We need a vacuum gripper with one suction cup for our pick-and-place robots. It takes flow-wrapped food packs off a belt and sets them in totes. Packs weigh up to 2 kg, measure at least 150 x 125 mm on top and are up to 100 mm thick. The film wrinkles, so reckon on 40 Nl/min leaking past the lip at the usual 5 bar. The robot pulls up to 4 g upward, gravity counted, and 1 g sideways, at 40 packs a minute. The pack must let go when told, and the controller needs a signal that it is held. Whatever touches the film must be fit for food.

The wrist has an 18 H7 socket, 28 mm deep, with a flat 7.8 mm off its axis and an M12 draw bolt. One 10 mm tube brings air at 4.5 to 7 bar, dry and filtered to 5 microns; at 5 bar we can spare 150 Nl/min while a pack is held. Power is 24 V, plus or minus 10%, over M8 four-pole cables (contact 4 command, contact 3 0 V), 50 mA per output. Keep the tool under 0.85 kg and inside 220 x 120 mm in plan. The socket's mouth must stay at least 200 mm above the pack to clear the tote, and the socket's floor no more than 300 mm above it. It's a dry hall, 0 to 50 °C, and IP40 will do. People stand beside it, so no bare exhaust jet.

If a valve or the vacuum source clogs, the line fitter should swap it in five minutes with the tool still on the robot. We'll build 500 a year, and I'd like to make them for under €300 each. Processes and suppliers are up to you.

The designer's answer:

**What a pack asks of the cup**

A 2 kg pack at 4 g pulls with 2 × 4 × 9.81 = 78 N; I design for 80 N. At −40 kPa that needs 20 cm² of perfect seal. Film peels and wrinkles, so I want far more. Sideways, 1 g on the pack is 20 N, acting about 50 mm below the lip.

**Choosing the layout**

| Question | Options | Decision |
|---|---|---|
| Cup outline | Round, 104 mm: 85 cm². Oval, 123 x 104 mm: 100 cm² | Oval: 18% more area in the same width |
| Cup form | Bellows; single skirt with a scalloped lip | Single skirt: a bellows lets the pack sway and adds air to remove |
| Valve | Solenoid on the main seat; small pilot that lets the air move the valve | Pilot: 7 bar on the 3.6 mm mean seat is 7.1 N, and a coil within 50 mA gives about 1.2 N hot |
| Air parts | Separate units joined by hoses; cartridges in one block | Cartridges: one screw and one plug each for a swap |
| Block | Casting; milled bar | Milled: at 500 a year a casting needs a tool and still needs every bore and thread cut |

**Sizing the ejector between leak and air budget**

Choked air passes about 11 Nl/min per mm² and bar absolute. A 1.6 mm nozzle at 5 bar uses 2.0 × 6 × 11 ≈ 133 Nl/min. With a 3.7 mm mixing throat I expect 90 Nl/min of open suction and 85% vacuum. On a straight line between them, 90 × (1 − 40/85) = 48 Nl/min remains at −40 kPa, against a 40 Nl/min leak.

A 1.4 mm nozzle would leave about 36 Nl/min, too little. A 1.8 mm nozzle would use about 168 Nl/min, over the budget.

**A lip that follows film**

The skirt thins from 2.2 mm at the collar to about 0.6 mm at the lip, which has 16 lobes. Even if the film seals only across the collar's 79 x 59 mm mouth, 37 cm² × 40 kPa gives 148 N. An acetal insert clamps the roof, and its 5 mm cleats keep film off the 8 mm port.

**Two valves from one set of parts**

The upper cartridge feeds the ejector; the lower one blows air into the cup. Body, poppet, pilot and solenoid are the same in both, which doubles each batch to 1,000 and serves the cost aim.

*Main valve.* Supply air bleeds through a 0.4 mm hole behind the poppet and holds it shut. The 0.7 mm pilot, with three times that area, vents this room. At 4.5 bar the air lifts with (38.5 − 10.2) mm² × 0.45 = 12.7 N. Against it stand 5.2 N of spring, about 1.6 N of seal friction and 2.6 N of remaining air: 9.4 N. With a 0.425 mm bleed hole, its upper limit, and the shortest pilot stroke, about 5 N of air remains: 12 N in all.

*Pilot.* Its 0.9 mm seat sees 0.64 mm² × 0.7 = 0.45 N at 7 bar; the spring holds it with 0.67 N.

*Coil.* 24 V over 710 ohms gives about 33 mA after the diode, and 4,900 turns make 163 ampere-turns. I estimate 2.3 N cold and 1.2 N hot at 21.6 V. Lamp included, a valve takes 35 mA.

*Stroke.* The armature moves 0.25 mm. Four turned lengths and the faced rubber pad, each within 0.02 mm, keep it between 0.15 and 0.35 mm.

**Galleries without hoses**

The block is 69 x 36 x 60 mm, with two 16 mm recesses 25 mm apart. A 5 mm gallery feeds both. An 8 mm gallery runs from the ejector to the cup, past the end of the lower recess with 2 mm of wall between, pierced by the 5 mm blow-off outlet. The vacuum switch taps the same space. O-rings divide each recess into zones; ramped undercuts where the galleries enter keep their edges off the rings.

**Hanging it from the wrist**

The 18 mm stem is 155 mm long, which puts the socket's mouth 231 mm above the lip. At 1 g sideways, the pack (19.6 N × 281 mm) and the tool (6.9 N × about 160 mm) give 6.6 N m there. The hollow section's 513 mm³ modulus makes that 13 MPa.

**Pieces, materials and processes**

| Pieces | Material | Process and what it asks |
|---|---|---|
| Block, cup plate, retaining flanges | Aluminium 6061-T6 | Milled, anodised; recesses reamed after the galleries |
| Stem, mixer, pilot caps, silencer nipple | Aluminium 6061-T6 | Turned, anodised, the stem polished first; the mixer's seat and throat are cut in one chucking, as are the cap's cylinder and outside |
| Nozzle, blow-off seat, poppets, connector shells | Brass C360 | Turned, nickel plated |
| Yokes, armatures, cores | Stainless steel 430 | Turned; magnetic, and resists the pilot air |
| Valve pads | NBR | Vulcanised into undercut recesses; pilot pad faced flush afterwards |
| Cup | Silicone | Pressed in a heated two-part mould |
| Cup insert | Acetal | Injection moulded, with draft on the cleats |
| Cartridge bodies, silencer tube | PA6-GF30 | Injection moulded; the body's ports and pin holes and the tube's exhaust holes lie along the mould's pull |
| Bobbins; light rings | PBT-GF30; polycarbonate | Injection moulded |
| Residual shims; silencer lining | PET film; felt | Laser cut; the felt is then rolled |
| Springs | Stainless steel 304 | Coiled |
| Lamp boards | FR4 | Etched and populated |

Moulding serves the cost aim on the cartridge body: its ports and pin holes come out of the tool, 1,000 times a year. I buy the vacuum switch, push-in elbow, M8 plugs and inserts, terminals, coil wire, O-rings, pins and screws.

**Hose and cables**

The tube rises from the front elbow and is tied to the stem with the three cables, 195 mm above the lip. From there the bundle swings out into the robot's service loop, the tube on a 35 mm radius.

**Building it and changing a valve**

Each cartridge is built and tried on the bench. The mixer is pressed onto the nozzle while the body is still open, so a mandrel can back the nozzle. Then both cartridges go into the block, followed by silencer, switch, elbow, plate, cup, insert and stem.

To change a valve, the fitter shuts off and vents the air, unscrews the M8 plug, removes one M4 screw and its flange, and pulls the cartridge out with an estimated 30 N.

When the felt clogs, the fitter shuts off the air, unscrews the silencer tube by hand and screws on a spare with new felt in it. PTFE tape on this thread, in place of thread locker, lets it turn.

**Check against the brief**

The model that follows doesn't yet have the changes asked for in this table and under the first trade-off; it can't be released until they are in.

| Target | Verdict |
|---|---|
| 2 kg, 4 g up, 1 g sideways | Area allows 148 N against 80 N; the 68 N left needs friction of 0.29 against 20 N sideways, and gives 2.0 N m against 1.0 N m of tipping; grip on real film to be tested |
| Packs from 150 x 125 mm, to 100 mm thick | Met: lip 123 x 104 mm, about 126 x 107 mm when spread; thickness counted in the stem's load |
| 40 Nl/min leak at 5 bar | 48 Nl/min estimated, without the closed silencer's back pressure. If that simply adds to the vacuum, about 7 kPa uses up the margin: 90 × (1 − 47/85) = 40; to be tested with it |
| 40 packs a minute | About 0.18 l × 0.4 at 0.8 l/s is 0.09 s on tight film, and about 0.2 s with the 40 Nl/min leak, of 1.5 s a pack; to be tested |
| Release and held signal | Provided by blow-off and switch; to be tested on packs |
| Food contact | Food-grade silicone and acetal specified; certificates to be checked |
| Wrist socket, 10 mm tube, M8 cables | Met for socket (18 h7, flat at 7.8 mm, M12), tube (10 mm push-in elbow) and valves (contacts 4 and 3); the switch's own cable ends in an M8 plug too, with 0 V on contact 3 and the signal on 4, and needs a port that gives 24 V on contact 1, as is usual for sensors; the buyer is to confirm it |
| 4.5 to 7 bar | Forces suffice at 7 bar by calculation. At 4.5 bar, 12.7 N against up to 12 N is too close, so the poppet needs a softer spring. Both ends are to be worked out again for the ejector's new pilot; to be tested |
| 150 Nl/min at 5 bar | Not shown, with a thin margin: 133 for the nozzle and about 8 through the bleed hole and open pilot make 141, but a bore 0.06 mm over size brings 151, so the nozzle needs a tolerance and a flow test; at 7 bar it rises to about 188 |
| 24 V ±10%, 50 mA | 35 mA, about 42 mA at 26.4 V and 0 °C: met for the blow-off, still to be worked out for the ejector's new coil; hot pull-in at 21.6 V to be tested on both |
| Under 0.85 kg | Met: about 0.7 kg estimated |
| 220 x 120 mm in plan | Met: 189 mm from silencer to plugs, 107 mm across the spread lip |
| Socket mouth over 200 mm, floor under 300 mm | Met: 231 and 259 mm; the mouth keeps 207 mm with the cup pressed down to its cleats |
| IP40, 0 to 50 °C | To be tested |
| No bare exhaust jet | Met by calculation: at 7 bar 133 × 8/6 + 90 = 267 Nl/min would leave an open 8 mm end at about 89 m/s. So the end is closed, and the air passes through the felt and 48 holes of 3.5 mm along two sides of the tube; their 462 mm² bring it down to about 10 m/s. The holes themselves cost under 0.2 kPa; the felt's back pressure, the jet and the noise are to be tested |
| Five-minute swap | To be tested, for a cartridge and for the silencer tube, whose taped thread must also hold while the robot shakes it; the flange screws' thread locker cures too slowly, so they need a nylon patch instead |
| 500 a year | The processes suit it |
| €300 | Not costed; shared valve parts, the moulded body, bar stock and bought fittings serve it, though the ejector's new valve leaves fewer parts to share |

Trade-offs I accept, except the first, fourth-last and last, which stay open:

- There is no check valve, so a pack drops when power fails. With people beside the robot that can't stay: the ejector's valve must open without current and shut on command, which means working out its pilot and coil anew and sharing fewer parts between the cartridges. It holds the pack only while air still comes, so the robot's stop mustn't shut that off. If the air itself fails the pack still drops; how people keep clear is to be settled with the buyer.
- Only the controller keeps both valves from opening together.
- At the longest pilot stroke the hot coil's pull is estimated at 0.64 N, against 0.67 N of spring less about 0.2 N of air. That margin is thin: if hot pull-in fails, the turned lengths need closer limits.
- The 0.4 mm bleed hole depends on the filtered air.
- Turned metal makes the cartridges heavier than plastic inner parts would.
- The cable bundle rises about 9 mm above the socket's mouth, some 20 mm from the stem's axis. Its clearance to the wrist must be checked on the robot, or the tie set 10 mm lower.

design.py (build123d, millimetres) builds the pieces and their assembly, and ends with product, the parts list, where each made piece names the folder of its shop programs. Its other words: bodies: what moves as one, the first standing still; joins: how the copies of a body hold; joints: a tree, each at 0 in the pose drawn; holds_by: the pair that keeps a setting, or hand, or load; stops: copies that meet at the end of a range; springs: their two ends; cables: drawn only; order: each copy with the way it comes from, and how far; show: about six seconds of the product at work; stands: false if it is held, hung or bolted down; mounted: what a wall, door or bench holds; tube: a soft hose that may be pinched shut; part_of: the larger machine; limbs: a latch, tab or flap that bends as part of its piece; carries: the load of its use; yearly: how many are made in a year; spec: the ratings, loads, sizes and flows of such a product; drives: what moves each axis; tools: tool points with their payload; tolerances: datums, sizes and fits that matter, by piece. Part 1 of 2:

FILE: design.py
"""Single-cup vacuum gripper for flow-wrapped packs, with an ejector cartridge and a blow-off cartridge."""

import math

from build123d import *


EDGE = 0.3  # broken edges and lead-ins
DRAFT = math.tan(math.radians(0.6))
REAMER_CLEAR = 0.6  # a drill goes this far past its reamer
ROOT_ROUND = 0.4  # inside corners of mouldings
PRESS, WIDE_PRESS = 0.04, 0.06
G14, G14_PITCH, G14_CORE = 13.157, 1.337, 11.8  # ISO 228 G1/4, with the short studs of pneumatic fittings
M3_PITCH, M4_PITCH, M5_PITCH, M12_PITCH = 0.5, 0.7, 0.8, 1.75
M4_CLEAR, M3_CLEAR = 4.5, 3.4

# ---- Cup. z = 0 is the lip; ovals are (half length, half width).
CUP_TOP, COLLAR_FOOT = 34, 25.5
COLLAR, LIP = (42.5, 32.5), (61.5, 52)
COLLAR_WALL, COLLAR_ROUND, SKIRT_BLEND = 2.8, 1.8, 4
LIP_EDGE = 1  # upright height of the lip's edge
LOBE_ANGLES = (0, 27, 51, 71, 90)  # lobes of one quarter, by the oval's angle; 16 in all
VALLEY_Z, LOBE_FULLNESS, VALLEY_FULLNESS = 4.6, 0.33, 0.45
LOBE_ROOT, LOBE_SPREAD = 3.2, 40  # the lobes bend at this height and spread so far on a pack
RIB_TOP, RIB_FOOT = (24.3, 2, 1.1), (5.8, 0.8, 0.3)  # z, width, how far it stands out
ROOF, ROOF_HOLE = 2, 36  # the roof that the insert clamps
BEAD_D, BEAD_W, BEAD_H = 41, 2, 0.6  # sealing bead on the roof, squeezed 23% when the insert meets the plate's boss

# ---- Insert under the cup's roof
INSERT, INSERT_T = (38.5, 28.5), 3
CLEAT_W, CLEAT_H, CLEAT_ROUND = 1.8, 5, 0.6
CLEAT_ROWS = ((8.5, 4, 40, 0), (19.5, 8, 30, 0), (25, 8, 32, 22.5))  # radius, count, angle spanned, first angle
END_CLEATS = (32, 2, 44, 0)
INSERT_SCREW_AT = (11, 8)  # oblong, so that insert and cup go on only along the plate's oval
WASHER = (9, 4.3, 0.8)  # ISO 7089 M4; at 0.5 N m it puts 13 MPa on the acetal

# ---- Plate. z = 0 is its underside.
PLATE, PLATE_T, PLATE_CHAMFER = (41, 31), 10, 2
PLATE_BOSS = ROOF_HOLE - 0.4  # centres the cup and stops the insert
PLATE_SCREW_AT = (26, 10)
PLATE_CBORE, PLATE_CBORE_DEPTH = 8, 4.5
INSERT_TAP = 8.5
DOWEL_AT, DOWEL_D, DOWEL_L = (-26, 27), 4, 10  # unevenly spaced, so the block fits one way only
FACE_SEAL, FACE_GROOVE = (13, 1.5), (12.8, 17, 1.15)  # bore, cord; inner, outer, depth

# ---- Block. z = 0 is its underside, on the cup's axis.
BLOCK_Z = CUP_TOP + PLATE_T
BLOCK_LEFT, BLOCK_RIGHT, BLOCK_W, BLOCK_H = -32.5, 36.5, 36, 60
BLOCK_OVAL = (PLATE[0] - PLATE_CHAMFER, PLATE[1] - PLATE_CHAMFER)  # its corners follow the plate's top edge
BLOW_Z, EJECTOR_Z = 18.5, 43.5
KEY_ANGLE = 45  # flange screws and cable outlets lean this far to the front
BORE, BORE_PILOT, COLLAR_SEAT, COLLAR_DEPTH = 16, 15.5, 18.4, 2.1  # cartridge recess; the flange seats on the block, not on the collar
BORE_MOUTH, BORE_LEAD = 17, 1.4  # ISO 3601-2 lead-in of 20 degrees, wider than the 16.6 of a fitted O-ring
NOTCH_W, NOTCH_AT = 3.2, 9.2  # takes the cartridge's lug; keys inside the cartridge carry that angle on to the plug's contacts
BLOW_DEPTH, EJECTOR_DEPTH = 29.5, 48
INLET_AT, SWITCH_X = (17, 30), 1
PORT_TAP, PORT_DRILL, EXHAUST_TAP = 8.6, 10.8, 10.5  # the G1/4 ports
RELIEF_D, RELIEF_RAMP = 16.8, 1  # ramped undercuts where galleries enter a recess, so that no O-ring is cut on its way in
RELIEFS = ((BLOW_Z, 16.5, 22.5), (EJECTOR_Z, 16.5, 22.5), (EJECTOR_Z, 32, 41))  # axis, from and to depth
VACUUM_D, SUPPLY_D, SENSE_D = 8, 5, 2.5  # galleries
PLUG_D, PLUG_PITCH, PLUG_L, PLUG_SUNK = 6, 1, 6, 0.5  # set in with thread sealant to close the supply gallery
FLANGE_TAP, STEM_TAP, PLATE_TAP, SWITCH_TAP = 8, 7.5, 7.5, 5
DOWEL_DEPTH, DOWEL_SEAT, DOWEL_SLIP = DOWEL_L / 2 + 0.5, DOWEL_D - 0.03, DOWEL_D + 0.03
PLUG_TAP, INLET_DEPTH, BLOW_OUTLET = PLUG_L + PLUG_SUNK + 1.5, BLOCK_W / 2 + 1, BLOCK_RIGHT - 1
EXHAUST_DEPTH = BLOCK_RIGHT - BLOCK_LEFT - EJECTOR_DEPTH

# ---- Stem. z = 0 is the underside of its flange.
STEM_X = (BLOCK_LEFT + BLOCK_RIGHT) / 2
STEM_D, STEM_ROUND = 18, 0.4
STEM_L, STEM_BORE = 155, 11
SHANK_FLAT, SHANK_FLAT_L = 7.8, 20  # its top 28 mm go into an 18 H7 socket on the wrist: the end face sets the height and one flat the angle
DRAW_BOLT, DRAW_CORE, DRAW_TAP = 12, 10.2, 20  # the socket's M12 draw bolt carries the tool
STEM_FLANGE, STEM_FLATS, STEM_FLANGE_T, STEM_BEVEL, STEM_PCD = 32, 24, 3.5, 0.7, 25
STEM_PILOT, STEM_PILOT_L, STEM_SEAT = 15, 2, 2.5

# ---- Cartridge parts share one origin: z = 0 is the block's end face, +z points to the plug, +x to the flange screw.
FLANGE_D, FLANGE_EAR, FLANGE_REACH, FLANGE_T, FLANGE_ROUND, FLANGE_BREAK = 22, 8, 13.5, 3, 1, 0.1
CONNECTOR_END = 39.92
BODY_TIP, EJECTOR_TIP = CONNECTOR_END - 68.6, CONNECTOR_END - 110
BARREL_D, BODY_END, BODY_FLATS = 16.9, 26.3, 15.5
FLANGE_BORE = BARREL_D + 0.2
BODY_D, BODY_COLLAR, COLLAR_L, LUG_W = BORE - 0.2, COLLAR_SEAT - 0.2, 2, NOTCH_W - 0.3
PIN_Z, CROSS_PIN, CROSS_PIN_L, CROSS_PIN_FOOT, CROSS_PIN_HOLE = FLANGE_T / 2, 2, 4, 4, 2.1  # two spring pins hold the solenoid; the flange covers them
POCKET_Z, POCKETS_Y, POCKET_FLOOR = (FLANGE_T, 9.3), ((1.1, 4.3), (5.2, 7.1)), 15.2  # ribbed band behind the flange
FLUTE_X, FLUTE_Y, FLUTE_END = 3.1, POCKETS_Y[-1][1], 25  # long flutes beside the flats
BODY_SEAL, SEAL_ROOT, SEAL_GROOVE = (13, 1.5), 13.6, 2  # fitted with food-grade grease, so that a cartridge pulls out with about 30 N
BODY_SEALS_Z, MIXER_SEAL_Z = (-25.5, -13.5), -44
INLET_Z, INLET_WAIST, INLET_W, INLET_PORT = INLET_AT[0] - BLOCK_RIGHT, 12.6, 6, 4
VENT_Z, VENT_WAIST, VENT_FROM, VENT_D = -4.2, 14.6, -6.5, 1.5  # the pilot air leaves along the flats
SMALL_CORD, SMALL_GROOVE, SMALL_DEPTH = 1, 1.3, 0.8  # the 1 mm O-rings inside the valve
SLIP = 0.15  # play of a land beside an O-ring

# Seat, nozzle and mixer
PASSAGE, SEAT_Z, SEAT_CROWN, SEAT_BREAK, SEAT_FOOT = 3, -21.3, 4, 0.1, 6
SEAT_BEAD = 0.15  # 7 bar sinks the bead 0.05 into the pad, at 2.8 MPa; the poppet's rim lands on the seat's foot before it can go deeper than this
HEAD_BORE, HEAD_Z, NECK, SHANK = 9, (-25.5, -22.5), 6.4, 6
NOZZLE_D, NOZZLE_TIP, NOZZLE_TIP_D, NOZZLE_CONE_Z, NOZZLE_FLARE, NOZZLE_FEED_Z = 1.6, -37.5, 2.8, -33.7, 2, -34.7
MIXER_WAIST, MIXER_LAND, MIXER_TAIL = 11, (-47, -41), 7.5
SUCTION_Z, SUCTION_D, CHAMBER_Z, CHAMBER_DRILL = -BLOCK_RIGHT + 0.5, 4.5, -38.5, 5.8
THROAT, DIFFUSER, DIFFUSER_L = 3.7, 5.6, 11

# With the pilot open, 4.5 bar lifts the poppet with 12.7 N against 9.4 N. Its spring returns it with 5.2 to 3.8 N against 1.6 N of seal friction.
# Poppet and pilot cap
PISTON, PISTON_PLAY, PISTON_Z, POPPET_NOSE, POPPET_STROKE = 7, 0.08, (-16.5, -11.5), 6.4, 1
PISTON_SEAL_ROOT = 5.3  # the sliding O-ring is greased, and squeezed only 13%
POPPET_PAD, PILOT_PAD, PAD_T, PAD_KEY, PAD_UNDERCUT = 4.8, 2.8, 1.5, 0.9, 0.3  # each pad is vulcanised into a bare, undercut recess
PAD_STOCK = 0.3  # rubber sinks into its recess as it cools, so the pilot pad is cured this far proud, then faced flush with the armature
POPPET_ROOM, POPPET_FLOOR, BLEED_D, BLEED_Z = 3.8, -18.8, 0.4, -18
CYLINDER_END = PISTON_Z[1] + POPPET_STROKE
CAP_SKIRT, CAP_BORE, CAP_SEAL_Z, CAP_TOP = 8.8, 10, -8.7, -6.5
CAP_SPIGOT, SPIGOT_END, PILOT_Z = 7, -4, -3
PILOT_D, PILOT_CROWN, PILOT_FOOT, PILOT_FEED, PILOT_FEED_Z = 0.7, 0.9, 4.6, 1.5, -5
PILOT_BEAD = 0.1  # however the pad sets, the armature's rim lands on the cap this far below the seat
POPPET_SPRING = dict(wire=0.45, outer=3.5, active_coils=9, free_length=11, fitted_length=round(CYLINDER_END - POPPET_FLOOR, 1))

# Solenoid
YOKE_SKIRT, YOKE_POLE, YOKE_D, YOKE_LAND, LAND_L = 10, 11.6, 13.2, 13.6, 5
SLEEVE_Z, YOKE_VENT_Z = 3.3, -3.2  # the yoke's shoulder stops on the body's step, with the pin holes in line
POLE_BORE, POLE_Z = 5.5, (-2, 4.2)
KEY_HOLE, KEY_D, KEY_FLOOR, KEY_Z = 3, 2.7, 4.4, (SLEEVE_Z + POLE_Z[1]) / 2  # one hole in the yoke's corner takes a key of the body and a key of the bobbin
COIL_BORE, COIL_END, CORE_SEAT, YOKE_MOUTH = 11.6, 22, 12.2, 12.4
BOBBIN_FLANGE, BOBBIN_BARREL, BOBBIN_BORE, BOBBIN_T, WINDING_D = 11.4, 7.5, 5.7, 0.8, 11.3
ARMATURE_D, ARMATURE_END, ARMATURE_STROKE = POLE_BORE - 0.1, 12.6, 0.25
ARMATURE_ROOM, ARMATURE_FLOOR, POLE_BREAK = 2, 6.6, 0.1
SHIM_D, SHIM_T, SHIM_Z = POLE_BORE, 0.05, ARMATURE_END + ARMATURE_STROKE
POLE_FACE, CORE_T, CORE_VENT = SHIM_Z + SHIM_T, 2, 1.2
CORE_Z = COIL_END + 0.2  # the core is pressed onto a shoulder; the turned lengths of yoke, cap, armature and core give the stroke
STROKE_BAND, BLEED_BAND = 0.02, 0.025  # each of these lengths and the pilot pad's face, plus or minus; the poppet's bleed hole, over
LEAD_AT, COIL_OHMS = (4.2, -0.7), 710  # the terminals stand off the middle, so that core and board go on one way only
POST_D, POST_END, LEAD_HOLE = 2.4, CORE_Z + CORE_T + 0.2, 2.6  # the bobbin's posts carry them through the core
WIRE_SLOT, WIRE_SLOT_AT, WIRE_D = 0.8, 5, 0.15  # each end of the wire is twisted threefold, laid in its slot, wrapped, soldered and varnished
TERMINAL_D, TERMINAL_ROOT, TERMINAL_COLLAR, TERMINAL_COLLAR_T, TERMINAL_L = 0.8, 2, 1.5, 0.3, 1.6
PILOT_SPRING = dict(wire=0.2, outer=1.8, active_coils=14, free_length=9, fitted_length=round(SHIM_Z - ARMATURE_FLOOR, 2))
BOARD_D, BOARD_T, BOARD_Z, BOARD_PIN_HOLE = 10.8, 0.8, POST_END + TERMINAL_L, 0.8

# Connector end
YOKE_RIM, RIM_Z, RING_Z = 15, BODY_END + 0.2, (28.2, 30.7)
RING_D, RING_BORE, RING_ROUND, RING_PLAY = 14.6, YOKE_MOUTH + 0.2, 0.6, 0.1
NOSE_D, NOSE_END, NOSE_CHAMFER = 13.4, 33.4, 0.7
M8, M8_PITCH, M8_RELIEF, M8_BORE = 8, 1, 6.8, 5.5  # IEC 61076-2-104 M8 male connector
SKIRT_Z, SKIRT_BORE, SKIRT_END, WINDOW_D = CORE_Z + CORE_T, BOARD_D + 0.4, 31.4, 2  # the skirt stops on the core, and locks it on its shoulder
PINS = ((-1.7, -0.5), (-1.08, 1.45), (1.7, -0.5), (1.08, 1.45))  # contacts 1, 2, 3, 4 seen on the male face: 1 and 3 are the wide pair, 2 and 4 the narrow one
PIN_D, PIN_TAIL, TAIL_OUT, PIN_END = 1, 0.6, 0.6, 38.8
CARRIER_D, CARRIER_FLANGE, CARRIER_Z = M8_BORE - 0.1, 6.4, (SKIRT_END - 1.1, SKIRT_END - 0.1)  # the insert stands on the board, and the shell is glued over it

# M8 angled plug
NUT_D, NUT_Z, KNURLS = 10.6, (34.2, 42), 30
PLUG_BODY, PLUG_END, OUTLET_Z = 11.4, 52.2, 47.3
OUTLET_STEPS = ((6.5, 9.6), (8, 8.8), (9.5, 8), (11, 7.2), (12.5, 6.4))  # reach, square
CABLE_D = 5

# ---- Silencer. z = 0 is the block's end face, +z points away from the block.
SILENCER_D, SILENCER_L, SILENCER_WALL = 20, 68, 2
SILENCER_BOSS, SILENCER_BOSS_L, SILENCER_ROUND = 13, 3.5, 2
EXHAUST_D, EXHAUST_X, EXHAUST_Z = 3.5, (-5, 0, 5), range(22, 58, 5)  # holes through both sides of the tube, along the mould's pull; the felt's seam lies against a plain side
NIPPLE_THREAD, NIPPLE_D, NIPPLE_T, NIPPLE_BORE = 8, 19, 3, 9.3
NIPPLE_KEY = 8  # hexagon socket, by which the nipple is tightened before the tube goes on
NIPPLE_RELIEF, NIPPLE_RELIEF_L = 11.2, 2
SPIGOT_D, SPIGOT_PITCH, SPIGOT_RELIEF, SPIGOT_L = 17, 1, 15.5, 12  # M17 x 1: the tube screws on against the collar
SILENCER_BORE, SILENCER_TAP = SPIGOT_D - SPIGOT_PITCH, SPIGOT_L + 1.5 * SPIGOT_PITCH
LINING_D, LINING_T = 15.6, 3  # the rolled felt wedges in the tube's taper
LINING_WRAP, LINING_Z = 356, (NIPPLE_T + SPIGOT_L, SILENCER_L - SILENCER_BOSS_L - SILENCER_WALL)

# ---- Bought fittings on the front face. z = 0 is that face, +z points to the front, +y up.
ELBOW_FLATS, ELBOW_CORNERS, ELBOW_HEX_T, ELBOW_RING, ELBOW_RING_END = 16, 18, 5, 15, 6
ELBOW_REACH, ELBOW_D, ELBOW_BORE, ELBOW_SOCKET = 15, 13, 7, 17
ELBOW_CONE, ELBOW_TOP, ELBOW_COLLAR, TUBE_STOP = (7.5, 11), 23.8, (25, 26.2), 9.5
TUBE_D, TUBE_BORE = 10, 7
SWITCH_W, SWITCH_Y, SWITCH_Z = 10, (-9.5, 10.5), (8.2, 18.5)
SWITCH_FLATS, SWITCH_STUD, SWITCH_BOOT, SWITCH_BOOT_L, SWITCH_CABLE = 8, 3.5, 7, 6, 2.8
SWITCH_OUTLET = 13.3
DIAL_D, DIAL_SUNK, DIAL_PROUD, DIAL_TICKS = 4.2, 2, 0.5, 7
LAMP = (3, 2.2, 2)

# ---- Runs of tube and cables, in the product's frame. They are tied to the stem, then swing out below the wrist's socket
# into the robot's service loop, which takes up the wrist's turn
TIE_Z, TIE_W, TIE_T = 195, 3.6, 1
SWING_Z, SWING_R, SWING_ANGLE, SWING_WAY = TIE_Z + TIE_W / 2, 35, 75, -15  # radius of the tube; the bundle leaves toward this bearing
AT_TIE = dict(tube=(14, -7.3), switch=(4, -10.3), blow=(13.3, 2.2), ejector=(11, 7.2))
TUBE_BENDS = (155, 166)
SWITCH_RUN = ((1, -29.5, 127), (1.8, -26, 141), (3, -20.5, 157), (5, -12.8, 177))
BLOW_RUN = ((82, -17, 83.5), (74, -26, 102), (63, -28, 120), (48, -22, 140), (33, -13, 158), (20, -3.5, 177))
EJECTOR_RUN = ((82, -17, 107.5), (74, -22, 120), (61, -21, 135), (47, -15, 147), (33, -6, 160), (20, 3, 176))


# ---------------------------------------------------------------- helpers
def half_section(outside, inside=()):
    """Half section of a round piece about Z. Both lists hold (diameter, z) corners and run upward."""
    back = list(inside)[::-1] or [(0, outside[-1][1]), (0, outside[0][1])]
    with BuildSketch(Plane.XZ) as sketch:
        Polygon(*[(d / 2, z) for d, z in [*outside, *back]], align=None)
    return sketch.sketch


def groove(land, root, z, width):
    return [(land, z - width / 2), (root, z - width / 2), (root, z + width / 2), (land, z + width / 2)]


def foot(d, z, c=EDGE):
    """Chamfered lower end of a shaft; a negative c gives the mouth of a bore."""
    return [(d - 2 * c, z), (d, z + abs(c))]


def crown(d, z, c=EDGE):
    """Chamfered upper end of a shaft; a negative c gives the mouth of a bore."""
    return [(d, z - abs(c)), (d - 2 * c, z)]


def cone(d, angle=118):
    """Length of a drill's point."""
    return d / 2 / math.tan(math.radians(angle / 2))


def drilling(*steps, point=True, mouth=EDGE):
    """A hole from z = 0 downward, by its (diameter, depth) steps."""
    corners, top = [(steps[0][0] + 2 * mouth, 0)], mouth
    for d, depth in steps:
        corners += [(d, -top), (d, -depth)]
        top = depth
    with BuildPart(mode=Mode.PRIVATE) as hole:
        revolve(half_section(list(dict.fromkeys(corners))[::-1], [(0, -depth - point * cone(d)), (0, 0)]), Axis.Z)
    return hole.part


def tapped(d, pitch, depth):
    """A blind tapped hole, drilled two pitches past its thread."""
    return drilling((d, depth), (round(d - pitch, 1), depth + 2 * pitch), mouth=0)


def around(radius, angle):
    return radius * math.cos(math.radians(angle)), radius * math.sin(math.radians(angle))


def skirt_oval(z):
    """The outside of the cup's skirt at a height."""
    share = (z - LIP_EDGE) / (COLLAR_FOOT - LIP_EDGE)
    return tuple(lip + (collar - lip) * share for lip, collar in zip(LIP, COLLAR))


def on_skirt(z, angle):
    a, b = skirt_oval(z)
    return Vector(a * math.cos(math.radians(angle)), b * math.sin(math.radians(angle)), z)


def along_skirt(z, angle):
    return (on_skirt(z, angle + 0.1) - on_skirt(z, angle - 0.1)).normalized()


def oval_loft(rows):
    """A solid through (z, oval) rows, with straight flanks."""
    with BuildPart(mode=Mode.PRIVATE) as solid:
        for z, oval in rows:
            with BuildSketch(Plane.XY.offset(z)):
                Ellipse(*oval)
        loft(ruled=True)
    return solid.part


def flange_outline():
    with BuildSketch(mode=Mode.PRIVATE) as sketch:
        lean = math.degrees(math.acos((FLANGE_D - FLANGE_EAR) / 2 / FLANGE_REACH))
        (bx, by), (ex, ey) = around(FLANGE_D / 2, lean), around(FLANGE_EAR / 2, lean)
        with BuildLine():
            ThreePointArc((bx, by), (-FLANGE_D / 2, 0), (bx, -by))
            Line((bx, -by), (FLANGE_REACH + ex, -ey))
            ThreePointArc((FLANGE_REACH + ex, -ey), (FLANGE_REACH + FLANGE_EAR / 2, 0), (FLANGE_REACH + ex, ey))
            Line((FLANGE_REACH + ex, ey), (bx, by))
        make_face()
    return sketch.sketch


def key_tab(width, height):
    """The cartridge's lug or its notch: under z = 0, opposite the flange screw."""
    with BuildPart(mode=Mode.PRIVATE) as tab:
        with BuildSketch():
            SlotCenterPoint((width / 2 - NOTCH_AT, 0), (-NOTCH_AT, 0), width)
        extrude(amount=-height)
    return tab.part


def relief(top, bottom):
    """An undercut between two depths of a cartridge recess, ramped at both ends."""
    inside = 2 * BORE - RELIEF_D
    with BuildPart(mode=Mode.PRIVATE) as room:
        revolve(half_section([(inside, -bottom - 2 * RELIEF_RAMP), (RELIEF_D, -bottom), (RELIEF_D, -top), (inside, 2 * RELIEF_RAMP - top)]), Axis.Z)
    return room.part


def round_key(z, inner, outer):
    """A round key along -Y, between two radii, for the yoke's key hole."""
    with BuildPart(mode=Mode.PRIVATE) as key:
        with BuildSketch(Plane.XZ.offset(inner)):
            with Locations((0, z)):
                Circle(KEY_D / 2)
        extrude(amount=outer - inner)
    return key.part


def pad_section(d, z):
    """A valve pad and its undercut recess, from the sealing face at z."""
    return [(d, z), (d, z + PAD_T - PAD_KEY), (d + 2 * PAD_UNDERCUT, z + PAD_T - PAD_KEY), (d + 2 * PAD_UNDERCUT, z + PAD_T)]


def bead(foot_d, crown_d, z, height):
    """A valve seat at z, standing on the flat that is the valve's metal stop."""
    return [(foot_d, z - height), (crown_d + 3 * height, z - height), (crown_d, z)]


def swing_axis():
    """Tube and cables swing away from the stem about this line."""
    x, y = around(SWING_R, SWING_WAY)
    return Axis((AT_TIE["tube"][0] + x, AT_TIE["tube"][1] + y, SWING_Z), (*around(1, SWING_WAY + 90), 0))


def cartridge_plane(z):
    return Plane((BLOCK_RIGHT, 0, z), x_dir=(0, *around(1, 90 + KEY_ANGLE)), z_dir=(1, 0, 0))


def front_plane(x, z):
    return Plane((x, -BLOCK_W / 2, z), x_dir=(1, 0, 0), z_dir=(0, -1, 0))


def left_plane(z):
    return Plane((BLOCK_LEFT, 0, z), x_dir=(0, 1, 0), z_dir=(-1, 0, 0))


def four(x, y):
    return [(sx * x, sy * y) for sx, sy in ((1, 1), (-1, 1), (-1, -1), (1, -1))]


HALF_TURN = [*LOBE_ANGLES[:-1], *(180 - a for a in LOBE_ANGLES[:0:-1])]
LOBES = [*HALF_TURN, *(180 + a for a in HALF_TURN)]
VALLEYS = [(a + b) / 2 for a, b in zip(LOBES, [*LOBES[1:], 360])]
PLATE_SCREWS = four(*PLATE_SCREW_AT)
INSERT_SCREWS = four(*INSERT_SCREW_AT)
STEM_SCREWS = four(*around(STEM_PCD / 2, 45))
DOWELS = [(x, 0) for x in DOWEL_AT]


# ---------------------------------------------------------------- block, stem, plate and cup
def make_block():
    """The manifold: two cartridge recesses, a supply gallery between them and a vacuum gallery down to the cup."""
    under = Plane((0, 0, 0), x_dir=(1, 0, 0), z_dir=(0, 0, -1))
    with BuildPart() as block:
        with BuildSketch():
            Ellipse(*BLOCK_OVAL)
            with Locations((STEM_X, 0)):
                Rectangle(BLOCK_RIGHT - BLOCK_LEFT, BLOCK_W, mode=Mode.INTERSECT)
        extrude(amount=BLOCK_H)
        chamfer(block.edges().group_by(Axis.Z)[-1], EDGE)
        for z in (BLOW_Z, EJECTOR_Z):  # pads that carry the flanges past the rounded corners
            extrude(cartridge_plane(z) * flange_outline(), amount=-FLANGE_TAP)
        # cartridge recesses
        for z, depth in ((BLOW_Z, BLOW_DEPTH), (EJECTOR_Z, EJECTOR_DEPTH)):
            with Locations(cartridge_plane(z)):
                add(drilling((COLLAR_SEAT, COLLAR_DEPTH), point=False), mode=Mode.SUBTRACT)
                add(key_tab(NOTCH_W, COLLAR_DEPTH), mode=Mode.SUBTRACT)
                with Locations((0, 0, -COLLAR_DEPTH)):
                    add(drilling((BORE, depth - COLLAR_DEPTH), (BORE_PILOT, depth - COLLAR_DEPTH + 1), point=False, mouth=0), mode=Mode.SUBTRACT)
                    Cone(BORE / 2, BORE_MOUTH / 2, BORE_LEAD, align=(Align.CENTER, Align.CENTER, Align.MAX), mode=Mode.SUBTRACT)
        for z, top, bottom in RELIEFS:
            with Locations(cartridge_plane(z)):
                add(relief(top, bottom), mode=Mode.SUBTRACT)
        with Locations(cartridge_plane(BLOW_Z)):
            add(drilling((SUPPLY_D, BLOW_OUTLET)), mode=Mode.SUBTRACT)
        with Locations(*[cartridge_plane(z).location * Pos(FLANGE_REACH, 0) for z in (BLOW_Z, EJECTOR_Z)]):
            add(tapped(4, M4_PITCH, FLANGE_TAP), mode=Mode.SUBTRACT)
        # G1/4 exhaust port, G1/4 inlet and M5 switch port
        with Locations(left_plane(EJECTOR_Z)):
            add(drilling((G14, EXHAUST_TAP), (G14_CORE, EXHAUST_DEPTH), point=False), mode=Mode.SUBTRACT)
        with Locations(front_plane(*INLET_AT)):
            add(drilling((G14, PORT_TAP), (G14_CORE, PORT_DRILL), (SUPPLY_D, INLET_DEPTH)), mode=Mode.SUBTRACT)
        with Locations(front_plane(SWITCH_X, EJECTOR_Z)):
            add(tapped(5, M5_PITCH, SWITCH_TAP), mode=Mode.SUBTRACT)
            add(drilling((SENSE_D, BLOCK_W / 2)), mode=Mode.SUBTRACT)
        # galleries and fastening holes from below
        with Locations(under):
            add(drilling((VACUUM_D, EJECTOR_Z)), mode=Mode.SUBTRACT)
            with Locations((INLET_AT[0], 0)):
                add(drilling((PLUG_D, PLUG_TAP), (SUPPLY_D, EJECTOR_Z), mouth=0), mode=Mode.SUBTRACT)
            with Locations(*PLATE_SCREWS):
                add(tapped(4, M4_PITCH, PLATE_TAP), mode=Mode.SUBTRACT)
            with Locations(*DOWELS):
                add(drilling((DOWEL_SEAT, DOWEL_DEPTH), (DOWEL_D - 0.2, DOWEL_DEPTH + REAMER_CLEAR)), mode=Mode.SUBTRACT)
        # seat of the stem
        with Locations((STEM_X, 0, BLOCK_H)):
            add(drilling((STEM_PILOT, STEM_SEAT), point=False), mode=Mode.SUBTRACT)
            with Locations(*STEM_SCREWS):
                add(tapped(3, M3_PITCH, STEM_TAP), mode=Mode.SUBTRACT)
    return block.part


STEM_OUT = [*foot(STEM_PILOT - 0.04, -STEM_PILOT_L), (STEM_PILOT - 0.04, 0), (STEM_FLANGE, 0), *crown(STEM_FLANGE, STEM_FLANGE_T, STEM_BEVEL), (STEM_D, STEM_FLANGE_T), *crown(STEM_D, STEM_L, 1)]
STEM_IN = [
    *foot(STEM_BORE, -STEM_PILOT_L, -EDGE), (STEM_BORE, STEM_L / 2), (DRAW_CORE, STEM_L / 2 + cone(STEM_BORE - DRAW_CORE)),
    (DRAW_CORE, STEM_L - DRAW_TAP), (DRAW_BOLT, STEM_L - DRAW_TAP), *crown(DRAW_BOLT, STEM_L, -EDGE)]


def make_stem():
    """An 18 mm shank with a driving flat and a draw thread for the robot's wrist, on a flange with two flats."""
    with BuildPart() as stem:
        revolve(half_section(STEM_OUT, STEM_IN), Axis.Z)
        fillet([e for e in stem.edges().filter_by(GeomType.CIRCLE) if abs(e.radius - STEM_D / 2) < 0.01 and e.center().Z < STEM_FLANGE_T + 1], STEM_ROUND)
        Box(STEM_FLANGE + 1, STEM_FLATS, 3 * STEM_L, mode=Mode.INTERSECT)
        with Locations((0, -SHANK_FLAT, STEM_L)):
            Box(STEM_D, STEM_D, SHANK_FLAT_L, align=(Align.CENTER, Align.MAX, Align.MAX), mode=Mode.SUBTRACT)
        with Locations(*STEM_SCREWS):
            Cylinder(M3_CLEAR / 2, 3 * STEM_FLANGE_T, mode=Mode.SUBTRACT)
    return stem.part


def make_plate():
    with BuildPart() as plate:
        add(oval_loft([(0, tuple(half - EDGE for half in PLATE)), (EDGE, PLATE), (PLATE_T - PLATE_CHAMFER, PLATE), (PLATE_T, BLOCK_OVAL)]))
        revolve(half_section([*foot(PLATE_BOSS, -ROOF), (PLATE_BOSS, 0)]), Axis.Z)
        Hole(VACUUM_D / 2)
        with BuildSketch(Plane.XY.offset(PLATE_T)):
            Circle(FACE_GROOVE[1] / 2)
            Circle(FACE_GROOVE[0] / 2, mode=Mode.SUBTRACT)
        extrude(amount=-FACE_GROOVE[2], mode=Mode.SUBTRACT)
        with Locations(Plane((0, 0, 0), x_dir=(1, 0, 0), z_dir=(0, 0, -1))):
            with Locations(*PLATE_SCREWS):
                CounterBoreHole(M4_CLEAR / 2, PLATE_CBORE / 2, PLATE_CBORE_DEPTH)
            with Locations(*[(x, y, ROOF) for x, y in INSERT_SCREWS]):
                add(tapped(4, M4_PITCH, INSERT_TAP), mode=Mode.SUBTRACT)
        with Locations(*[(x, y, PLATE_T) for x, y in DOWELS]):
            add(drilling((DOWEL_SLIP, DOWEL_DEPTH), (DOWEL_D - 0.2, DOWEL_DEPTH + REAMER_CLEAR)), mode=Mode.SUBTRACT)
    return plate.part


def cup_room(below=1.0):
    """The hollow of the cup: the skirt's wall thins from 2.2 at the collar to 0.6 at the lip."""
    inner = tuple(half - COLLAR_WALL for half in COLLAR)
    rim = tuple(lip + (lip - half) * below / COLLAR_FOOT for lip, half in zip(LIP, inner))
    return oval_loft([(-below, rim), (COLLAR_FOOT, inner), (CUP_TOP - ROOF, tuple(half - 0.2 for half in inner))])


def cup_skin():
    """The cup's outside as one solid: collar, skirt, ribs, scalloped rim and sealing bead."""
    with BuildPart(mode=Mode.PRIVATE) as skin:
        add(oval_loft([(-0.5, skirt_oval(-0.5)), (COLLAR_FOOT, COLLAR), (CUP_TOP, tuple(half - 0.1 for half in COLLAR))]))
        fillet(skin.edges().group_by(Axis.Z)[-1], COLLAR_ROUND)
        fillet([e for e in skin.edges() if abs(e.bounding_box().min.Z - COLLAR_FOOT) < 0.01 and e.bounding_box().size.Z < 0.01], SKIRT_BLEND)
        for angle in LOBES:
            for z, width, proud in (RIB_TOP, RIB_FOOT):
                with BuildSketch(Plane(on_skirt(z, angle), x_dir=along_skirt(z, angle), z_dir=(0, 0, 1))):
                    Polygon((-width / 2, 0.5), (-width / 2 + 0.1, -proud), (width / 2 - 0.1, -proud), (width / 2, 0.5), align=None)
            loft(ruled=True)
        with BuildSketch(Plane.XY.offset(-1)):
            with BuildLine():
                for k, lobe in enumerate(LOBES):
                    for valley, way in ((VALLEYS[k], 1), (VALLEYS[k - 1], -1)):
                        tip, low = (Vector(p.X, p.Y) for p in (on_skirt(LIP_EDGE, lobe), on_skirt(VALLEY_Z, valley)))
                        reach = way * (tip - low).length
                        Bezier(tip, tip + along_skirt(LIP_EDGE, lobe) * reach * LOBE_FULLNESS, low - along_skirt(VALLEY_Z, valley) * reach * VALLEY_FULLNESS, low)
            make_face()
        extrude(amount=CUP_TOP + 2, mode=Mode.INTERSECT)
        revolve(half_section([(BEAD_D + BEAD_W, CUP_TOP), (BEAD_D + BEAD_W / 2, CUP_TOP + BEAD_H)], [(BEAD_D - BEAD_W, CUP_TOP), (BEAD_D - BEAD_W / 2, CUP_TOP + BEAD_H)]), Axis.Z)
    return skin.part


def make_cup():
    with BuildPart() as cup:
        add(cup_skin())
        add(cup_room(), mode=Mode.SUBTRACT)
        Hole(ROOF_HOLE / 2)
    return cup.part


def make_insert():
    """Clamps the cup's roof. Its cleats keep the film off the port and spread the flow. z = 0 is its top."""
    with BuildPart() as insert:
        add(oval_loft([(-INSERT_T, tuple(half - 0.1 for half in INSERT)), (0, INSERT)]))
        for radius, count, span, first in (*CLEAT_ROWS, END_CLEATS):
            with BuildSketch(Plane.XY.offset(-INSERT_T)):
                for k in range(count):
                    with BuildLine(mode=Mode.PRIVATE):
                        arc = CenterArc((0, 0), radius, first + 360 * k / count - span / 2, span)
                    SlotArc(arc, CLEAT_W)
            extrude(amount=CLEAT_H, dir=(0, 0, -1), taper=1.5)
        underside = insert.faces().filter_by(Plane.XY).group_by(Axis.Z)[1][0]
        fillet([edge for wire in underside.inner_wires() for edge in wire.edges()], ROOT_ROUND)
        fillet(insert.edges().group_by(Axis.Z)[0], CLEAT_ROUND)
        Hole(VACUUM_D / 2)
        with Locations(*INSERT_SCREWS):
            Hole(M4_CLEAR / 2)
    return insert.part


# ---------------------------------------------------------------- cartridges
def make_flange():
    with BuildPart() as flange:
        extrude(flange_outline(), amount=FLANGE_T)
        fillet(flange.edges().group_by(Axis.Z)[-1], FLANGE_ROUND)
        revolve(half_section([*foot(FLANGE_BORE, 0, -FLANGE_BREAK), *crown(FLANGE_BORE, FLANGE_T, -FLANGE_BREAK)]), Axis.Z, mode=Mode.SUBTRACT)
        with Locations((FLANGE_REACH, 0)):
            Hole(M4_CLEAR / 2)
    return flange.part


BODY_OUT = [
    (BODY_D - 1, BODY_TIP), (BODY_D, BODY_TIP + 1),
    *groove(BODY_D, SEAL_ROOT, BODY_SEALS_Z[0], SEAL_GROOVE), *groove(BODY_D, INLET_WAIST, INLET_Z, INLET_W), *groove(BODY_D, SEAL_ROOT, BODY_SEALS_Z[1], SEAL_GROOVE),
    (BODY_D, VENT_FROM), (VENT_WAIST, VENT_FROM), (VENT_WAIST, -COLLAR_L), (BODY_COLLAR, -COLLAR_L), (BODY_COLLAR, 0), (BARREL_D, 0), *crown(BARREL_D, BODY_END, 0.5)]
SLEEVE_BORE = YOKE_D + 0.2
BODY_ROOM = [
    (NECK, BODY_TIP), *crown(NECK, HEAD_Z[0], -EDGE), (HEAD_BORE, HEAD_Z[0]), (HEAD_BORE, HEAD_Z[1] - 0.2), (HEAD_BORE + 0.5, HEAD_Z[1] + 0.4),
    (CAP_BORE - 0.25, CYLINDER_END - 0.6), (CAP_BORE, CYLINDER_END - 0.1), (CAP_BORE, CAP_SEAL_Z + 1), (CAP_BORE + 0.9, CAP_TOP), (YOKE_POLE + 0.1, CAP_TOP + 1), (YOKE_POLE + 0.3, SLEEVE_Z),
    (SLEEVE_BORE, SLEEVE_Z), *crown(SLEEVE_BORE + 2 * DRAFT * (BODY_END - SLEEVE_Z), BODY_END, -0.2)]


def body_skin():
    """The outside of the cartridge body, with its ports. Flats along the parting line keep flash off the bore and let the pilot air out."""
    with BuildPart(mode=Mode.PRIVATE) as skin:
        revolve(half_section(BODY_OUT), Axis.Z)
        fillet([e for e in skin.edges().filter_by(GeomType.CIRCLE) if round(2 * e.radius, 1) in (SEAL_ROOT, INLET_WAIST, VENT_WAIST)], ROOT_ROUND)
        with BuildSketch(Plane.XY.offset(VENT_FROM)):
            Rectangle(2 * BODY_D, 2 * BODY_D)
            side = BODY_FLATS / 2
            Polygon((0, side), (-BODY_D, side - 2 * DRAFT * BODY_D), (-BODY_D, 2 * DRAFT * BODY_D - side), (0, -side), (BODY_D, 2 * DRAFT * BODY_D - side), (BODY_D, side - 2 * DRAFT * BODY_D), align=None, mode=Mode.SUBTRACT)
        extrude(amount=BODY_END - VENT_FROM, mode=Mode.SUBTRACT)
        with BuildSketch(Plane.XY.offset(POCKET_Z[0])):
            for near, far in POCKETS_Y:
                with Locations(*four(FLUTE_X + BARREL_D / 2, (near + far) / 2)):
                    Rectangle(BARREL_D, far - near)
            Circle(POCKET_FLOOR / 2, mode=Mode.SUBTRACT)
        extrude(amount=POCKET_Z[1] - POCKET_Z[0], mode=Mode.SUBTRACT)
        with BuildSketch(Plane.XY.offset(POCKET_Z[0])):
            with Locations(*four(FLUTE_X + BARREL_D / 2, FLUTE_Y + BARREL_D / 2)):
                Rectangle(BARREL_D, BARREL_D)
        extrude(amount=FLUTE_END - POCKET_Z[0], mode=Mode.SUBTRACT)
        add(key_tab(LUG_W, COLLAR_L))
        for z, d in ((INLET_Z, INLET_PORT), (VENT_Z, VENT_D), (PIN_Z, CROSS_PIN_HOLE)):
            with Locations(Plane.YZ.location * Pos(0, z)):
                Hole(d / 2)
    return skin.part


def body_key():
    """Stands on the step in the bore, and turns the yoke to the pin holes."""
    return round_key(SLEEVE_Z, YOKE_POLE / 2 + 0.2, SLEEVE_BORE / 2 + 0.2)


def make_body():
    with BuildPart() as body:
        add(body_skin())
        revolve(half_section(BODY_ROOM), Axis.Z, mode=Mode.SUBTRACT)
        add(body_key())
    return body.part


HEAD_D, HEAD_SEAL_Z = HEAD_BORE - SLIP, sum(HEAD_Z) / 2
SEAT_OUT = [  # the neck is knurled, and the supply presses the head on its shoulder
    *foot(NECK + PRESS, BODY_TIP, (NECK - SHANK) / 2), (NECK + PRESS, HEAD_Z[0]), *foot(HEAD_D, HEAD_Z[0], 0.2),
    *groove(HEAD_D, HEAD_BORE - 2 * SMALL_DEPTH, HEAD_SEAL_Z, SMALL_GROOVE), (HEAD_D, HEAD_Z[1]), (SEAT_FOOT, HEAD_Z[1]), *bead(SEAT_FOOT, SEAT_CROWN, SEAT_Z, SEAT_BEAD)]
SEAT_IN = [(PASSAGE, BODY_TIP), *crown(PASSAGE, SEAT_Z, -SEAT_BREAK)]
NOZZLE_OUT = [(NOZZLE_TIP_D, NOZZLE_TIP), (SHANK + PRESS, NOZZLE_CONE_Z), *SEAT_OUT]
NOZZLE_IN = [(NOZZLE_FLARE, NOZZLE_TIP), (NOZZLE_D, NOZZLE_TIP + cone(NOZZLE_FLARE - NOZZLE_D, 60)), (NOZZLE_D, NOZZLE_FEED_Z - cone(PASSAGE - NOZZLE_D)), (PASSAGE, NOZZLE_FEED_Z), *SEAT_IN[1:]]


def make_seat():
    """Valve seat of the blow-off cartridge, with its 3 mm passage."""
    with BuildPart() as seat:
        revolve(half_section(SEAT_OUT, SEAT_IN), Axis.Z)
    return seat.part


def make_nozzle():
    """Valve seat and 1.6 mm driving nozzle of the ejector in one piece."""
    with BuildPart() as nozzle:
        revolve(half_section(NOZZLE_OUT, NOZZLE_IN), Axis.Z)
    return nozzle.part


MIXER_OUT = [
    *foot(MIXER_TAIL, EJECTOR_TIP), (MIXER_TAIL, MIXER_LAND[0]), (BODY_D - 1, MIXER_LAND[0]), (BODY_D, MIXER_LAND[0] + 1), *groove(BODY_D, SEAL_ROOT, MIXER_SEAL_Z, SEAL_GROOVE),
    *crown(BODY_D, MIXER_LAND[1]), (MIXER_WAIST, MIXER_LAND[1]), *crown(MIXER_WAIST, BODY_TIP)]
MIXER_IN = [
    (DIFFUSER, EJECTOR_TIP), (THROAT, EJECTOR_TIP + DIFFUSER_L), (THROAT, CHAMBER_Z - REAMER_CLEAR - cone(CHAMBER_DRILL - THROAT)), (CHAMBER_DRILL, CHAMBER_Z - REAMER_CLEAR),
    (CHAMBER_DRILL, CHAMBER_Z), (SHANK, CHAMBER_Z), *crown(SHANK, BODY_TIP, -EDGE)]


def make_mixer():
    """Suction chamber, mixing throat and diffuser."""
    with BuildPart() as mixer:
        revolve(half_section(MIXER_OUT, MIXER_IN), Axis.Z)
        with Locations(Plane.YZ.location * Pos(0, SUCTION_Z)):
            Hole(SUCTION_D / 2)
    return mixer.part


PISTON_D, PISTON_SEAL_Z = PISTON - PISTON_PLAY, sum(PISTON_Z) / 2
POPPET_OUT = [(POPPET_NOSE, SEAT_Z), (POPPET_NOSE, PISTON_Z[0] - EDGE), (PISTON_D, PISTON_Z[0]), *groove(PISTON_D, PISTON_SEAL_ROOT, PISTON_SEAL_Z, SMALL_GROOVE), *crown(PISTON_D, PISTON_Z[1])]


def make_poppet():
    """Main valve. Air bleeds into its spring room and holds it shut until the pilot vents that room."""
    with BuildPart() as poppet:
        revolve(half_section(POPPET_OUT), Axis.Z)
        revolve(half_section(pad_section(POPPET_PAD, SEAT_Z)), Axis.Z, mode=Mode.SUBTRACT)
        revolve(half_section([(POPPET_ROOM, POPPET_FLOOR), (POPPET_ROOM, PISTON_Z[1])]), Axis.Z, mode=Mode.SUBTRACT)
        with BuildSketch(Plane.YZ):
            with Locations((0, BLEED_Z)):
                Circle(BLEED_D / 2)
        extrude(amount=POPPET_NOSE, mode=Mode.SUBTRACT)
    return poppet.part


def make_pad(d, z):
    with BuildPart() as pad:
        revolve(half_section(pad_section(d, z)), Axis.Z)
    return pad.part


def make_poppet_pad():
    return make_pad(POPPET_PAD, SEAT_Z)


def make_pilot_pad():
    return make_pad(PILOT_PAD, PILOT_Z)


CAP_D = CAP_BORE - SLIP
CAP_OUT = [
    *foot(CAP_SKIRT, PISTON_Z[0], 0.2), (CAP_SKIRT, CYLINDER_END), (CAP_D, CYLINDER_END + 0.6), *groove(CAP_D, CAP_BORE - 2 * SMALL_DEPTH, CAP_SEAL_Z, SMALL_GROOVE), (CAP_D, CAP_TOP),
    (CAP_SPIGOT + PRESS, CAP_TOP), *crown(CAP_SPIGOT + PRESS, SPIGOT_END), (PILOT_FOOT, SPIGOT_END), *bead(PILOT_FOOT, PILOT_CROWN, PILOT_Z, PILOT_BEAD)]
CAP_IN = [(PISTON + 2 * EDGE, PISTON_Z[0]), (PISTON, PISTON_Z[0] + 0.8), (PISTON, CYLINDER_END), (PILOT_FEED, CYLINDER_END), (PILOT_FEED, PILOT_FEED_Z), (PILOT_D, PILOT_FEED_Z + cone(PILOT_FEED - PILOT_D)), (PILOT_D, PILOT_Z)]


def make_cap():
    """The poppet's cylinder, with the pilot seat on top."""
    with BuildPart() as cap:
        revolve(half_section(CAP_OUT, CAP_IN), Axis.Z)
    return cap.part


YOKE_OUT = [
    *foot(YOKE_SKIRT, CAP_TOP), (YOKE_SKIRT, POLE_Z[0]), *foot(YOKE_POLE, POLE_Z[0]), (YOKE_POLE, SLEEVE_Z), *foot(YOKE_D, SLEEVE_Z, 0.2),
    (YOKE_D, RIM_Z - LAND_L - 0.5), (YOKE_LAND, RIM_Z - LAND_L), (YOKE_LAND, RIM_Z), (YOKE_RIM, RIM_Z), *crown(YOKE_RIM, RING_Z[0], 0.2)]
YOKE_IN = [
    *foot(CAP_SPIGOT, CAP_TOP, -EDGE), (CAP_SPIGOT, POLE_Z[0]), (POLE_BORE, POLE_Z[0]), (POLE_BORE, POLE_Z[1]),
    (COIL_BORE, POLE_Z[1]), (COIL_BORE, CORE_Z), (CORE_SEAT, CORE_Z), (CORE_SEAT, SKIRT_Z), (YOKE_MOUTH, SKIRT_Z + 0.4), *crown(YOKE_MOUTH, RING_Z[0], -EDGE)]


def make_yoke():
    """The solenoid's stainless can. It is keyed and pinned in the body; its rim is the bright ring behind the lamp."""
    with BuildPart() as yoke:
        revolve(half_section(YOKE_OUT, YOKE_IN), Axis.Z)
        with Locations(Plane.YZ.location * Pos(0, YOKE_VENT_Z)):
            Hole(VENT_D / 2)
        with Locations(*[Rot(0, 0, turn) * Pos(YOKE_POLE / 2, 0, PIN_Z) * Rot(0, 90, 0) for turn in (0, 180)]):
            add(drilling((CROSS_PIN, YOKE_POLE / 2 - CROSS_PIN_FOOT)), mode=Mode.SUBTRACT)
        with Locations(Plane.XZ.offset(YOKE_D / 2).location * Pos(0, KEY_Z)):
            add(drilling((KEY_HOLE, YOKE_D / 2 - KEY_FLOOR), mouth=0), mode=Mode.SUBTRACT)
    return yoke.part


ARMATURE_OUT = [*foot(ARMATURE_D, PILOT_Z), *crown(ARMATURE_D, ARMATURE_END, POLE_BREAK)]


def make_armature():
    """Its PTFE coat runs dry in the yoke, and keeps steel off steel."""
    with BuildPart() as armature:
        revolve(half_section(ARMATURE_OUT), Axis.Z)
        revolve(half_section(pad_section(PILOT_PAD, PILOT_Z)), Axis.Z, mode=Mode.SUBTRACT)
        revolve(half_section([(ARMATURE_ROOM, ARMATURE_FLOOR), (ARMATURE_ROOM, ARMATURE_END)]), Axis.Z, mode=Mode.SUBTRACT)
    return armature.part


CORE_OUT = [*foot(POLE_BORE, POLE_FACE, POLE_BREAK), (POLE_BORE, CORE_Z), *foot(CORE_SEAT + PRESS, CORE_Z, POLE_BREAK), (CORE_SEAT + PRESS, CORE_Z + CORE_T)]
LEADS = [(side * LEAD_AT[0], LEAD_AT[1]) for side in (1, -1)]


def make_core():
    """Fixed pole and the armature's stop. The bobbin's posts pass through its flange."""
    with BuildPart() as core:
        revolve(half_section(CORE_OUT, [(CORE_VENT, POLE_FACE), (CORE_VENT, CORE_Z + CORE_T)]), Axis.Z)
        with Locations(*[(x, y, CORE_Z) for x, y in LEADS]):
            Hole(LEAD_HOLE / 2)
    return core.part


WINDING_Z = (POLE_Z[1] + BOBBIN_T, COIL_END - BOBBIN_T)
BOBBIN_ROOM = [(BOBBIN_BORE + 2 * DRAFT * (COIL_END - POLE_Z[1]) / 2, POLE_Z[1]), (BOBBIN_BORE, sum(WINDING_Z) / 2), (BOBBIN_BORE + 2 * DRAFT * (COIL_END - POLE_Z[1]) / 2, COIL_END)]


def bobbin_skin():
    with BuildPart(mode=Mode.PRIVATE) as skin:
        revolve(half_section([(BOBBIN_FLANGE, POLE_Z[1]), *groove(BOBBIN_FLANGE, BOBBIN_BARREL, sum(WINDING_Z) / 2, WINDING_Z[1] - WINDING_Z[0]), (BOBBIN_FLANGE, COIL_END)]), Axis.Z)
        with BuildSketch(Plane.XY.offset(COIL_END)):  # terminal posts
            with Locations(*LEADS):
                Circle(POST_D / 2)
        extrude(amount=POST_END - COIL_END, taper=2)
        with Locations(*[(x, y, POST_END) for x, y in LEADS]):
            Hole(TERMINAL_D / 2, depth=TERMINAL_ROOT + 0.2)
        with BuildSketch(Plane.XY.offset(WINDING_Z[1])):  # slots for the ends of the wire
            with Locations(*[(side * (WIRE_SLOT_AT + 1), LEAD_AT[1]) for side in (1, -1)]):
                Rectangle(2, WIRE_SLOT)
        extrude(amount=POST_END - WINDING_Z[1], mode=Mode.SUBTRACT)
        add(split(round_key(POLE_Z[1], KEY_FLOOR + 0.1, COIL_BORE / 2 - 0.3), Plane.XY.offset(POLE_Z[1]), Keep.BOTTOM, mode=Mode.PRIVATE))
    return skin.part


def make_bobbin():
    with BuildPart() as bobbin:
        add(bobbin_skin())
        revolve(half_section(BOBBIN_ROOM), Axis.Z, mode=Mode.SUBTRACT)
    return bobbin.part


def make_sleeve(outer, inner, z0, z1):
    with BuildPart() as sleeve:
        revolve(half_section([(outer, z0), (outer, z1)], [(inner, z0), (inner, z1)]), Axis.Z)
    return sleeve.part


def make_shim():
    """Keeps a residual gap, so that the armature drops when the current stops. The spring holds it on the core."""
    return make_sleeve(SHIM_D, CORE_VENT, 0, SHIM_T)


def make_coil_pin():
    """Turret terminal: a knurled root, a waist between two collars for the wire, and a tail for the board. z = 0 is the top of its post."""
    with BuildPart() as pin:
        revolve(half_section([
            *foot(TERMINAL_D + PRESS, -TERMINAL_ROOT, 0.15), (TERMINAL_D + PRESS, 0), (TERMINAL_COLLAR, 0), *groove(TERMINAL_COLLAR, TERMINAL_D, TERMINAL_L / 2, TERMINAL_L - 2 * TERMINAL_COLLAR_T),
            (TERMINAL_COLLAR, TERMINAL_L), (PIN_TAIL, TERMINAL_L), *crown(PIN_TAIL, TERMINAL_L + BOARD_T + TAIL_OUT, 0.15)]), Axis.Z)
    return pin.part


def make_winding():
    return make_sleeve(WINDING_D, BOBBIN_BARREL, *WINDING_Z)


def make_spring(spring):
    return make_sleeve(spring["outer"], spring["outer"] - 2 * spring["wire"], 0, spring["fitted_length"])


def make_poppet_spring():
    return make_spring(POPPET_SPRING)


def make_pilot_spring():
    return make_spring(PILOT_SPRING)


def make_board():
    """Lamp board: LED, resistor, the coil's free-wheel diode and a series diode against reversed leads."""
    with BuildPart() as board:
        with BuildSketch():
            Circle(BOARD_D / 2)
            with Locations(*PINS, *LEADS):
                Circle(BOARD_PIN_HOLE / 2, mode=Mode.SUBTRACT)
        extrude(amount=BOARD_T)
    return board.part

def make_light_ring():
    with BuildPart() as ring:
        ends = (RING_Z[0], RING_Z[1] - RING_PLAY)
        revolve(half_section([(RING_D, z) for z in ends], [(RING_BORE, z) for z in ends]), Axis.Z)
        fillet([e for e in ring.edges().filter_by(GeomType.CIRCLE) if e.radius > RING_BORE / 2 + 0.1], RING_ROUND)
    return ring.part


M8_FROM = NOSE_END + 1.5 * M8_PITCH
SHELL_OUT = [
    (CORE_SEAT - 0.1, SKIRT_Z), (YOKE_MOUTH + WIDE_PRESS, SKIRT_Z + 0.7), (YOKE_MOUTH + WIDE_PRESS, RING_Z[1]), (NOSE_D, RING_Z[1]), *crown(NOSE_D, NOSE_END, NOSE_CHAMFER),
    (M8_RELIEF, NOSE_END), (M8_RELIEF, M8_FROM), (M8, M8_FROM), *crown(M8, CONNECTOR_END, 0.6)]
SHELL_IN = [*foot(SKIRT_BORE, SKIRT_Z, -0.15), (SKIRT_BORE, SKIRT_END), *foot(M8_BORE, SKIRT_END, -EDGE), *crown(M8_BORE, CONNECTOR_END, -0.2)]


def make_shell():
    """M8 connector shell. The LED shines through the windows of its skirt into the light ring."""
    with BuildPart() as shell:
        revolve(half_section(SHELL_OUT, SHELL_IN), Axis.Z)
        with Locations(*[plane.location * Pos(0, sum(RING_Z) / 2) for plane in (Plane.YZ, Plane.XZ)]):
            Hole(WINDOW_D / 2)
    return shell.part


def make_pin_insert():
    with BuildPart() as insert:
        revolve(half_section([*((CARRIER_FLANGE, z) for z in CARRIER_Z), (CARRIER_D, CARRIER_Z[1]), *crown(CARRIER_D, M8_FROM - 0.5)]), Axis.Z)
        for d, end in ((PIN_D, PIN_END), (PIN_TAIL, BOARD_Z - TAIL_OUT)):  # the pins' shoulders stand on the board
            with BuildSketch(Plane.XY.offset(BOARD_Z + BOARD_T)):
                with Locations(*PINS):
                    Circle(d / 2)
            extrude(amount=end - BOARD_Z - BOARD_T)
    return insert.part


# ---------------------------------------------------------------- silencer
SPIGOT_FROM = NIPPLE_T + NIPPLE_RELIEF_L
NIPPLE_OUT = [
    *foot(G14, -NIPPLE_THREAD, 0.9), (G14, -NIPPLE_RELIEF_L), (NIPPLE_RELIEF, -NIPPLE_RELIEF_L), (NIPPLE_RELIEF, 0), *foot(NIPPLE_D, 0), *crown(NIPPLE_D, NIPPLE_T),
    (SPIGOT_RELIEF, NIPPLE_T), (SPIGOT_RELIEF, SPIGOT_FROM), (SPIGOT_D, SPIGOT_FROM), *crown(SPIGOT_D, LINING_Z[0], 0.7)]
NIPPLE_IN = [*foot(NIPPLE_BORE, -NIPPLE_THREAD, -EDGE), (NIPPLE_BORE, NIPPLE_T), (NIPPLE_KEY, NIPPLE_T + cone(NIPPLE_BORE - NIPPLE_KEY)), *crown(NIPPLE_KEY, LINING_Z[0], -0.8)]


def make_nipple():
    with BuildPart() as nipple:
        revolve(half_section(NIPPLE_OUT, NIPPLE_IN), Axis.Z)
        with BuildSketch(Plane.XY.offset(NIPPLE_T)):
            RegularPolygon(NIPPLE_KEY / 2 + 0.025, 6, major_radius=False)
        extrude(amount=SPIGOT_L, mode=Mode.SUBTRACT)
    return nipple.part


SHOULDER_Z = SILENCER_L - SILENCER_BOSS_L
TAPER_Z = NIPPLE_T + SILENCER_TAP + 2 * SPIGOT_PITCH
SILENCER_ROOM = [
    (SILENCER_BORE, NIPPLE_T), (SILENCER_BORE, TAPER_Z), (SILENCER_BORE - 2 * DRAFT * (LINING_Z[1] - TAPER_Z), LINING_Z[1]), (SILENCER_BOSS - 2 * SILENCER_WALL, LINING_Z[1]),
    (SILENCER_BOSS - 2 * SILENCER_WALL - 0.2, SILENCER_L - SILENCER_WALL)]


def silencer_skin():
    with BuildPart(mode=Mode.PRIVATE) as skin:
        revolve(half_section([(SILENCER_D, NIPPLE_T), (SILENCER_D, SHOULDER_Z), (SILENCER_BOSS, SHOULDER_Z), (SILENCER_BOSS, SILENCER_L)]), Axis.Z)
        rims = skin.edges().filter_by(GeomType.CIRCLE)
        fillet([e for e in rims if (round(2 * e.radius), round(e.center().Z, 1)) in ((SILENCER_D, SHOULDER_Z), (SILENCER_BOSS, SILENCER_L))], SILENCER_ROUND)
    return skin.part


def make_silencer_tube():
    with BuildPart() as tube:
        add(silencer_skin())
        revolve(half_section(SILENCER_ROOM), Axis.Z, mode=Mode.SUBTRACT)
        revolve(half_section([*foot(SPIGOT_D, NIPPLE_T, -0.2), (SPIGOT_D, NIPPLE_T + SILENCER_TAP)]), Axis.Z, mode=Mode.SUBTRACT)
        with Locations(*[Plane.XZ.location * Pos(x, z) for z in EXHAUST_Z for x in EXHAUST_X]):
            Hole(EXHAUST_D / 2)
    return tube.part


def make_lining():
    with BuildPart() as lining:
        revolve(half_section([(LINING_D, z) for z in LINING_Z], [(LINING_D - 2 * LINING_T, z) for z in LINING_Z]), Axis.Z, LINING_WRAP)
    return lining.part


# ---------------------------------------------------------------- bought parts
def make_plug_nut():
    with BuildPart() as nut:
        revolve(half_section([*foot(NUT_D, NUT_Z[0], 0.5), *crown(NUT_D, NUT_Z[1])], [(M8, NUT_Z[0]), (M8, CONNECTOR_END + 0.6), (M8_BORE + 1, CONNECTOR_END + 0.6), (M8_BORE + 1, NUT_Z[1])]), Axis.Z)
        with BuildSketch(Plane.XY.offset(NUT_Z[0])):
            with PolarLocations(NUT_D / 2, KNURLS):
                RegularPolygon(0.2, 4)
        extrude(amount=NUT_Z[1] - NUT_Z[0], mode=Mode.SUBTRACT)
    return nut.part
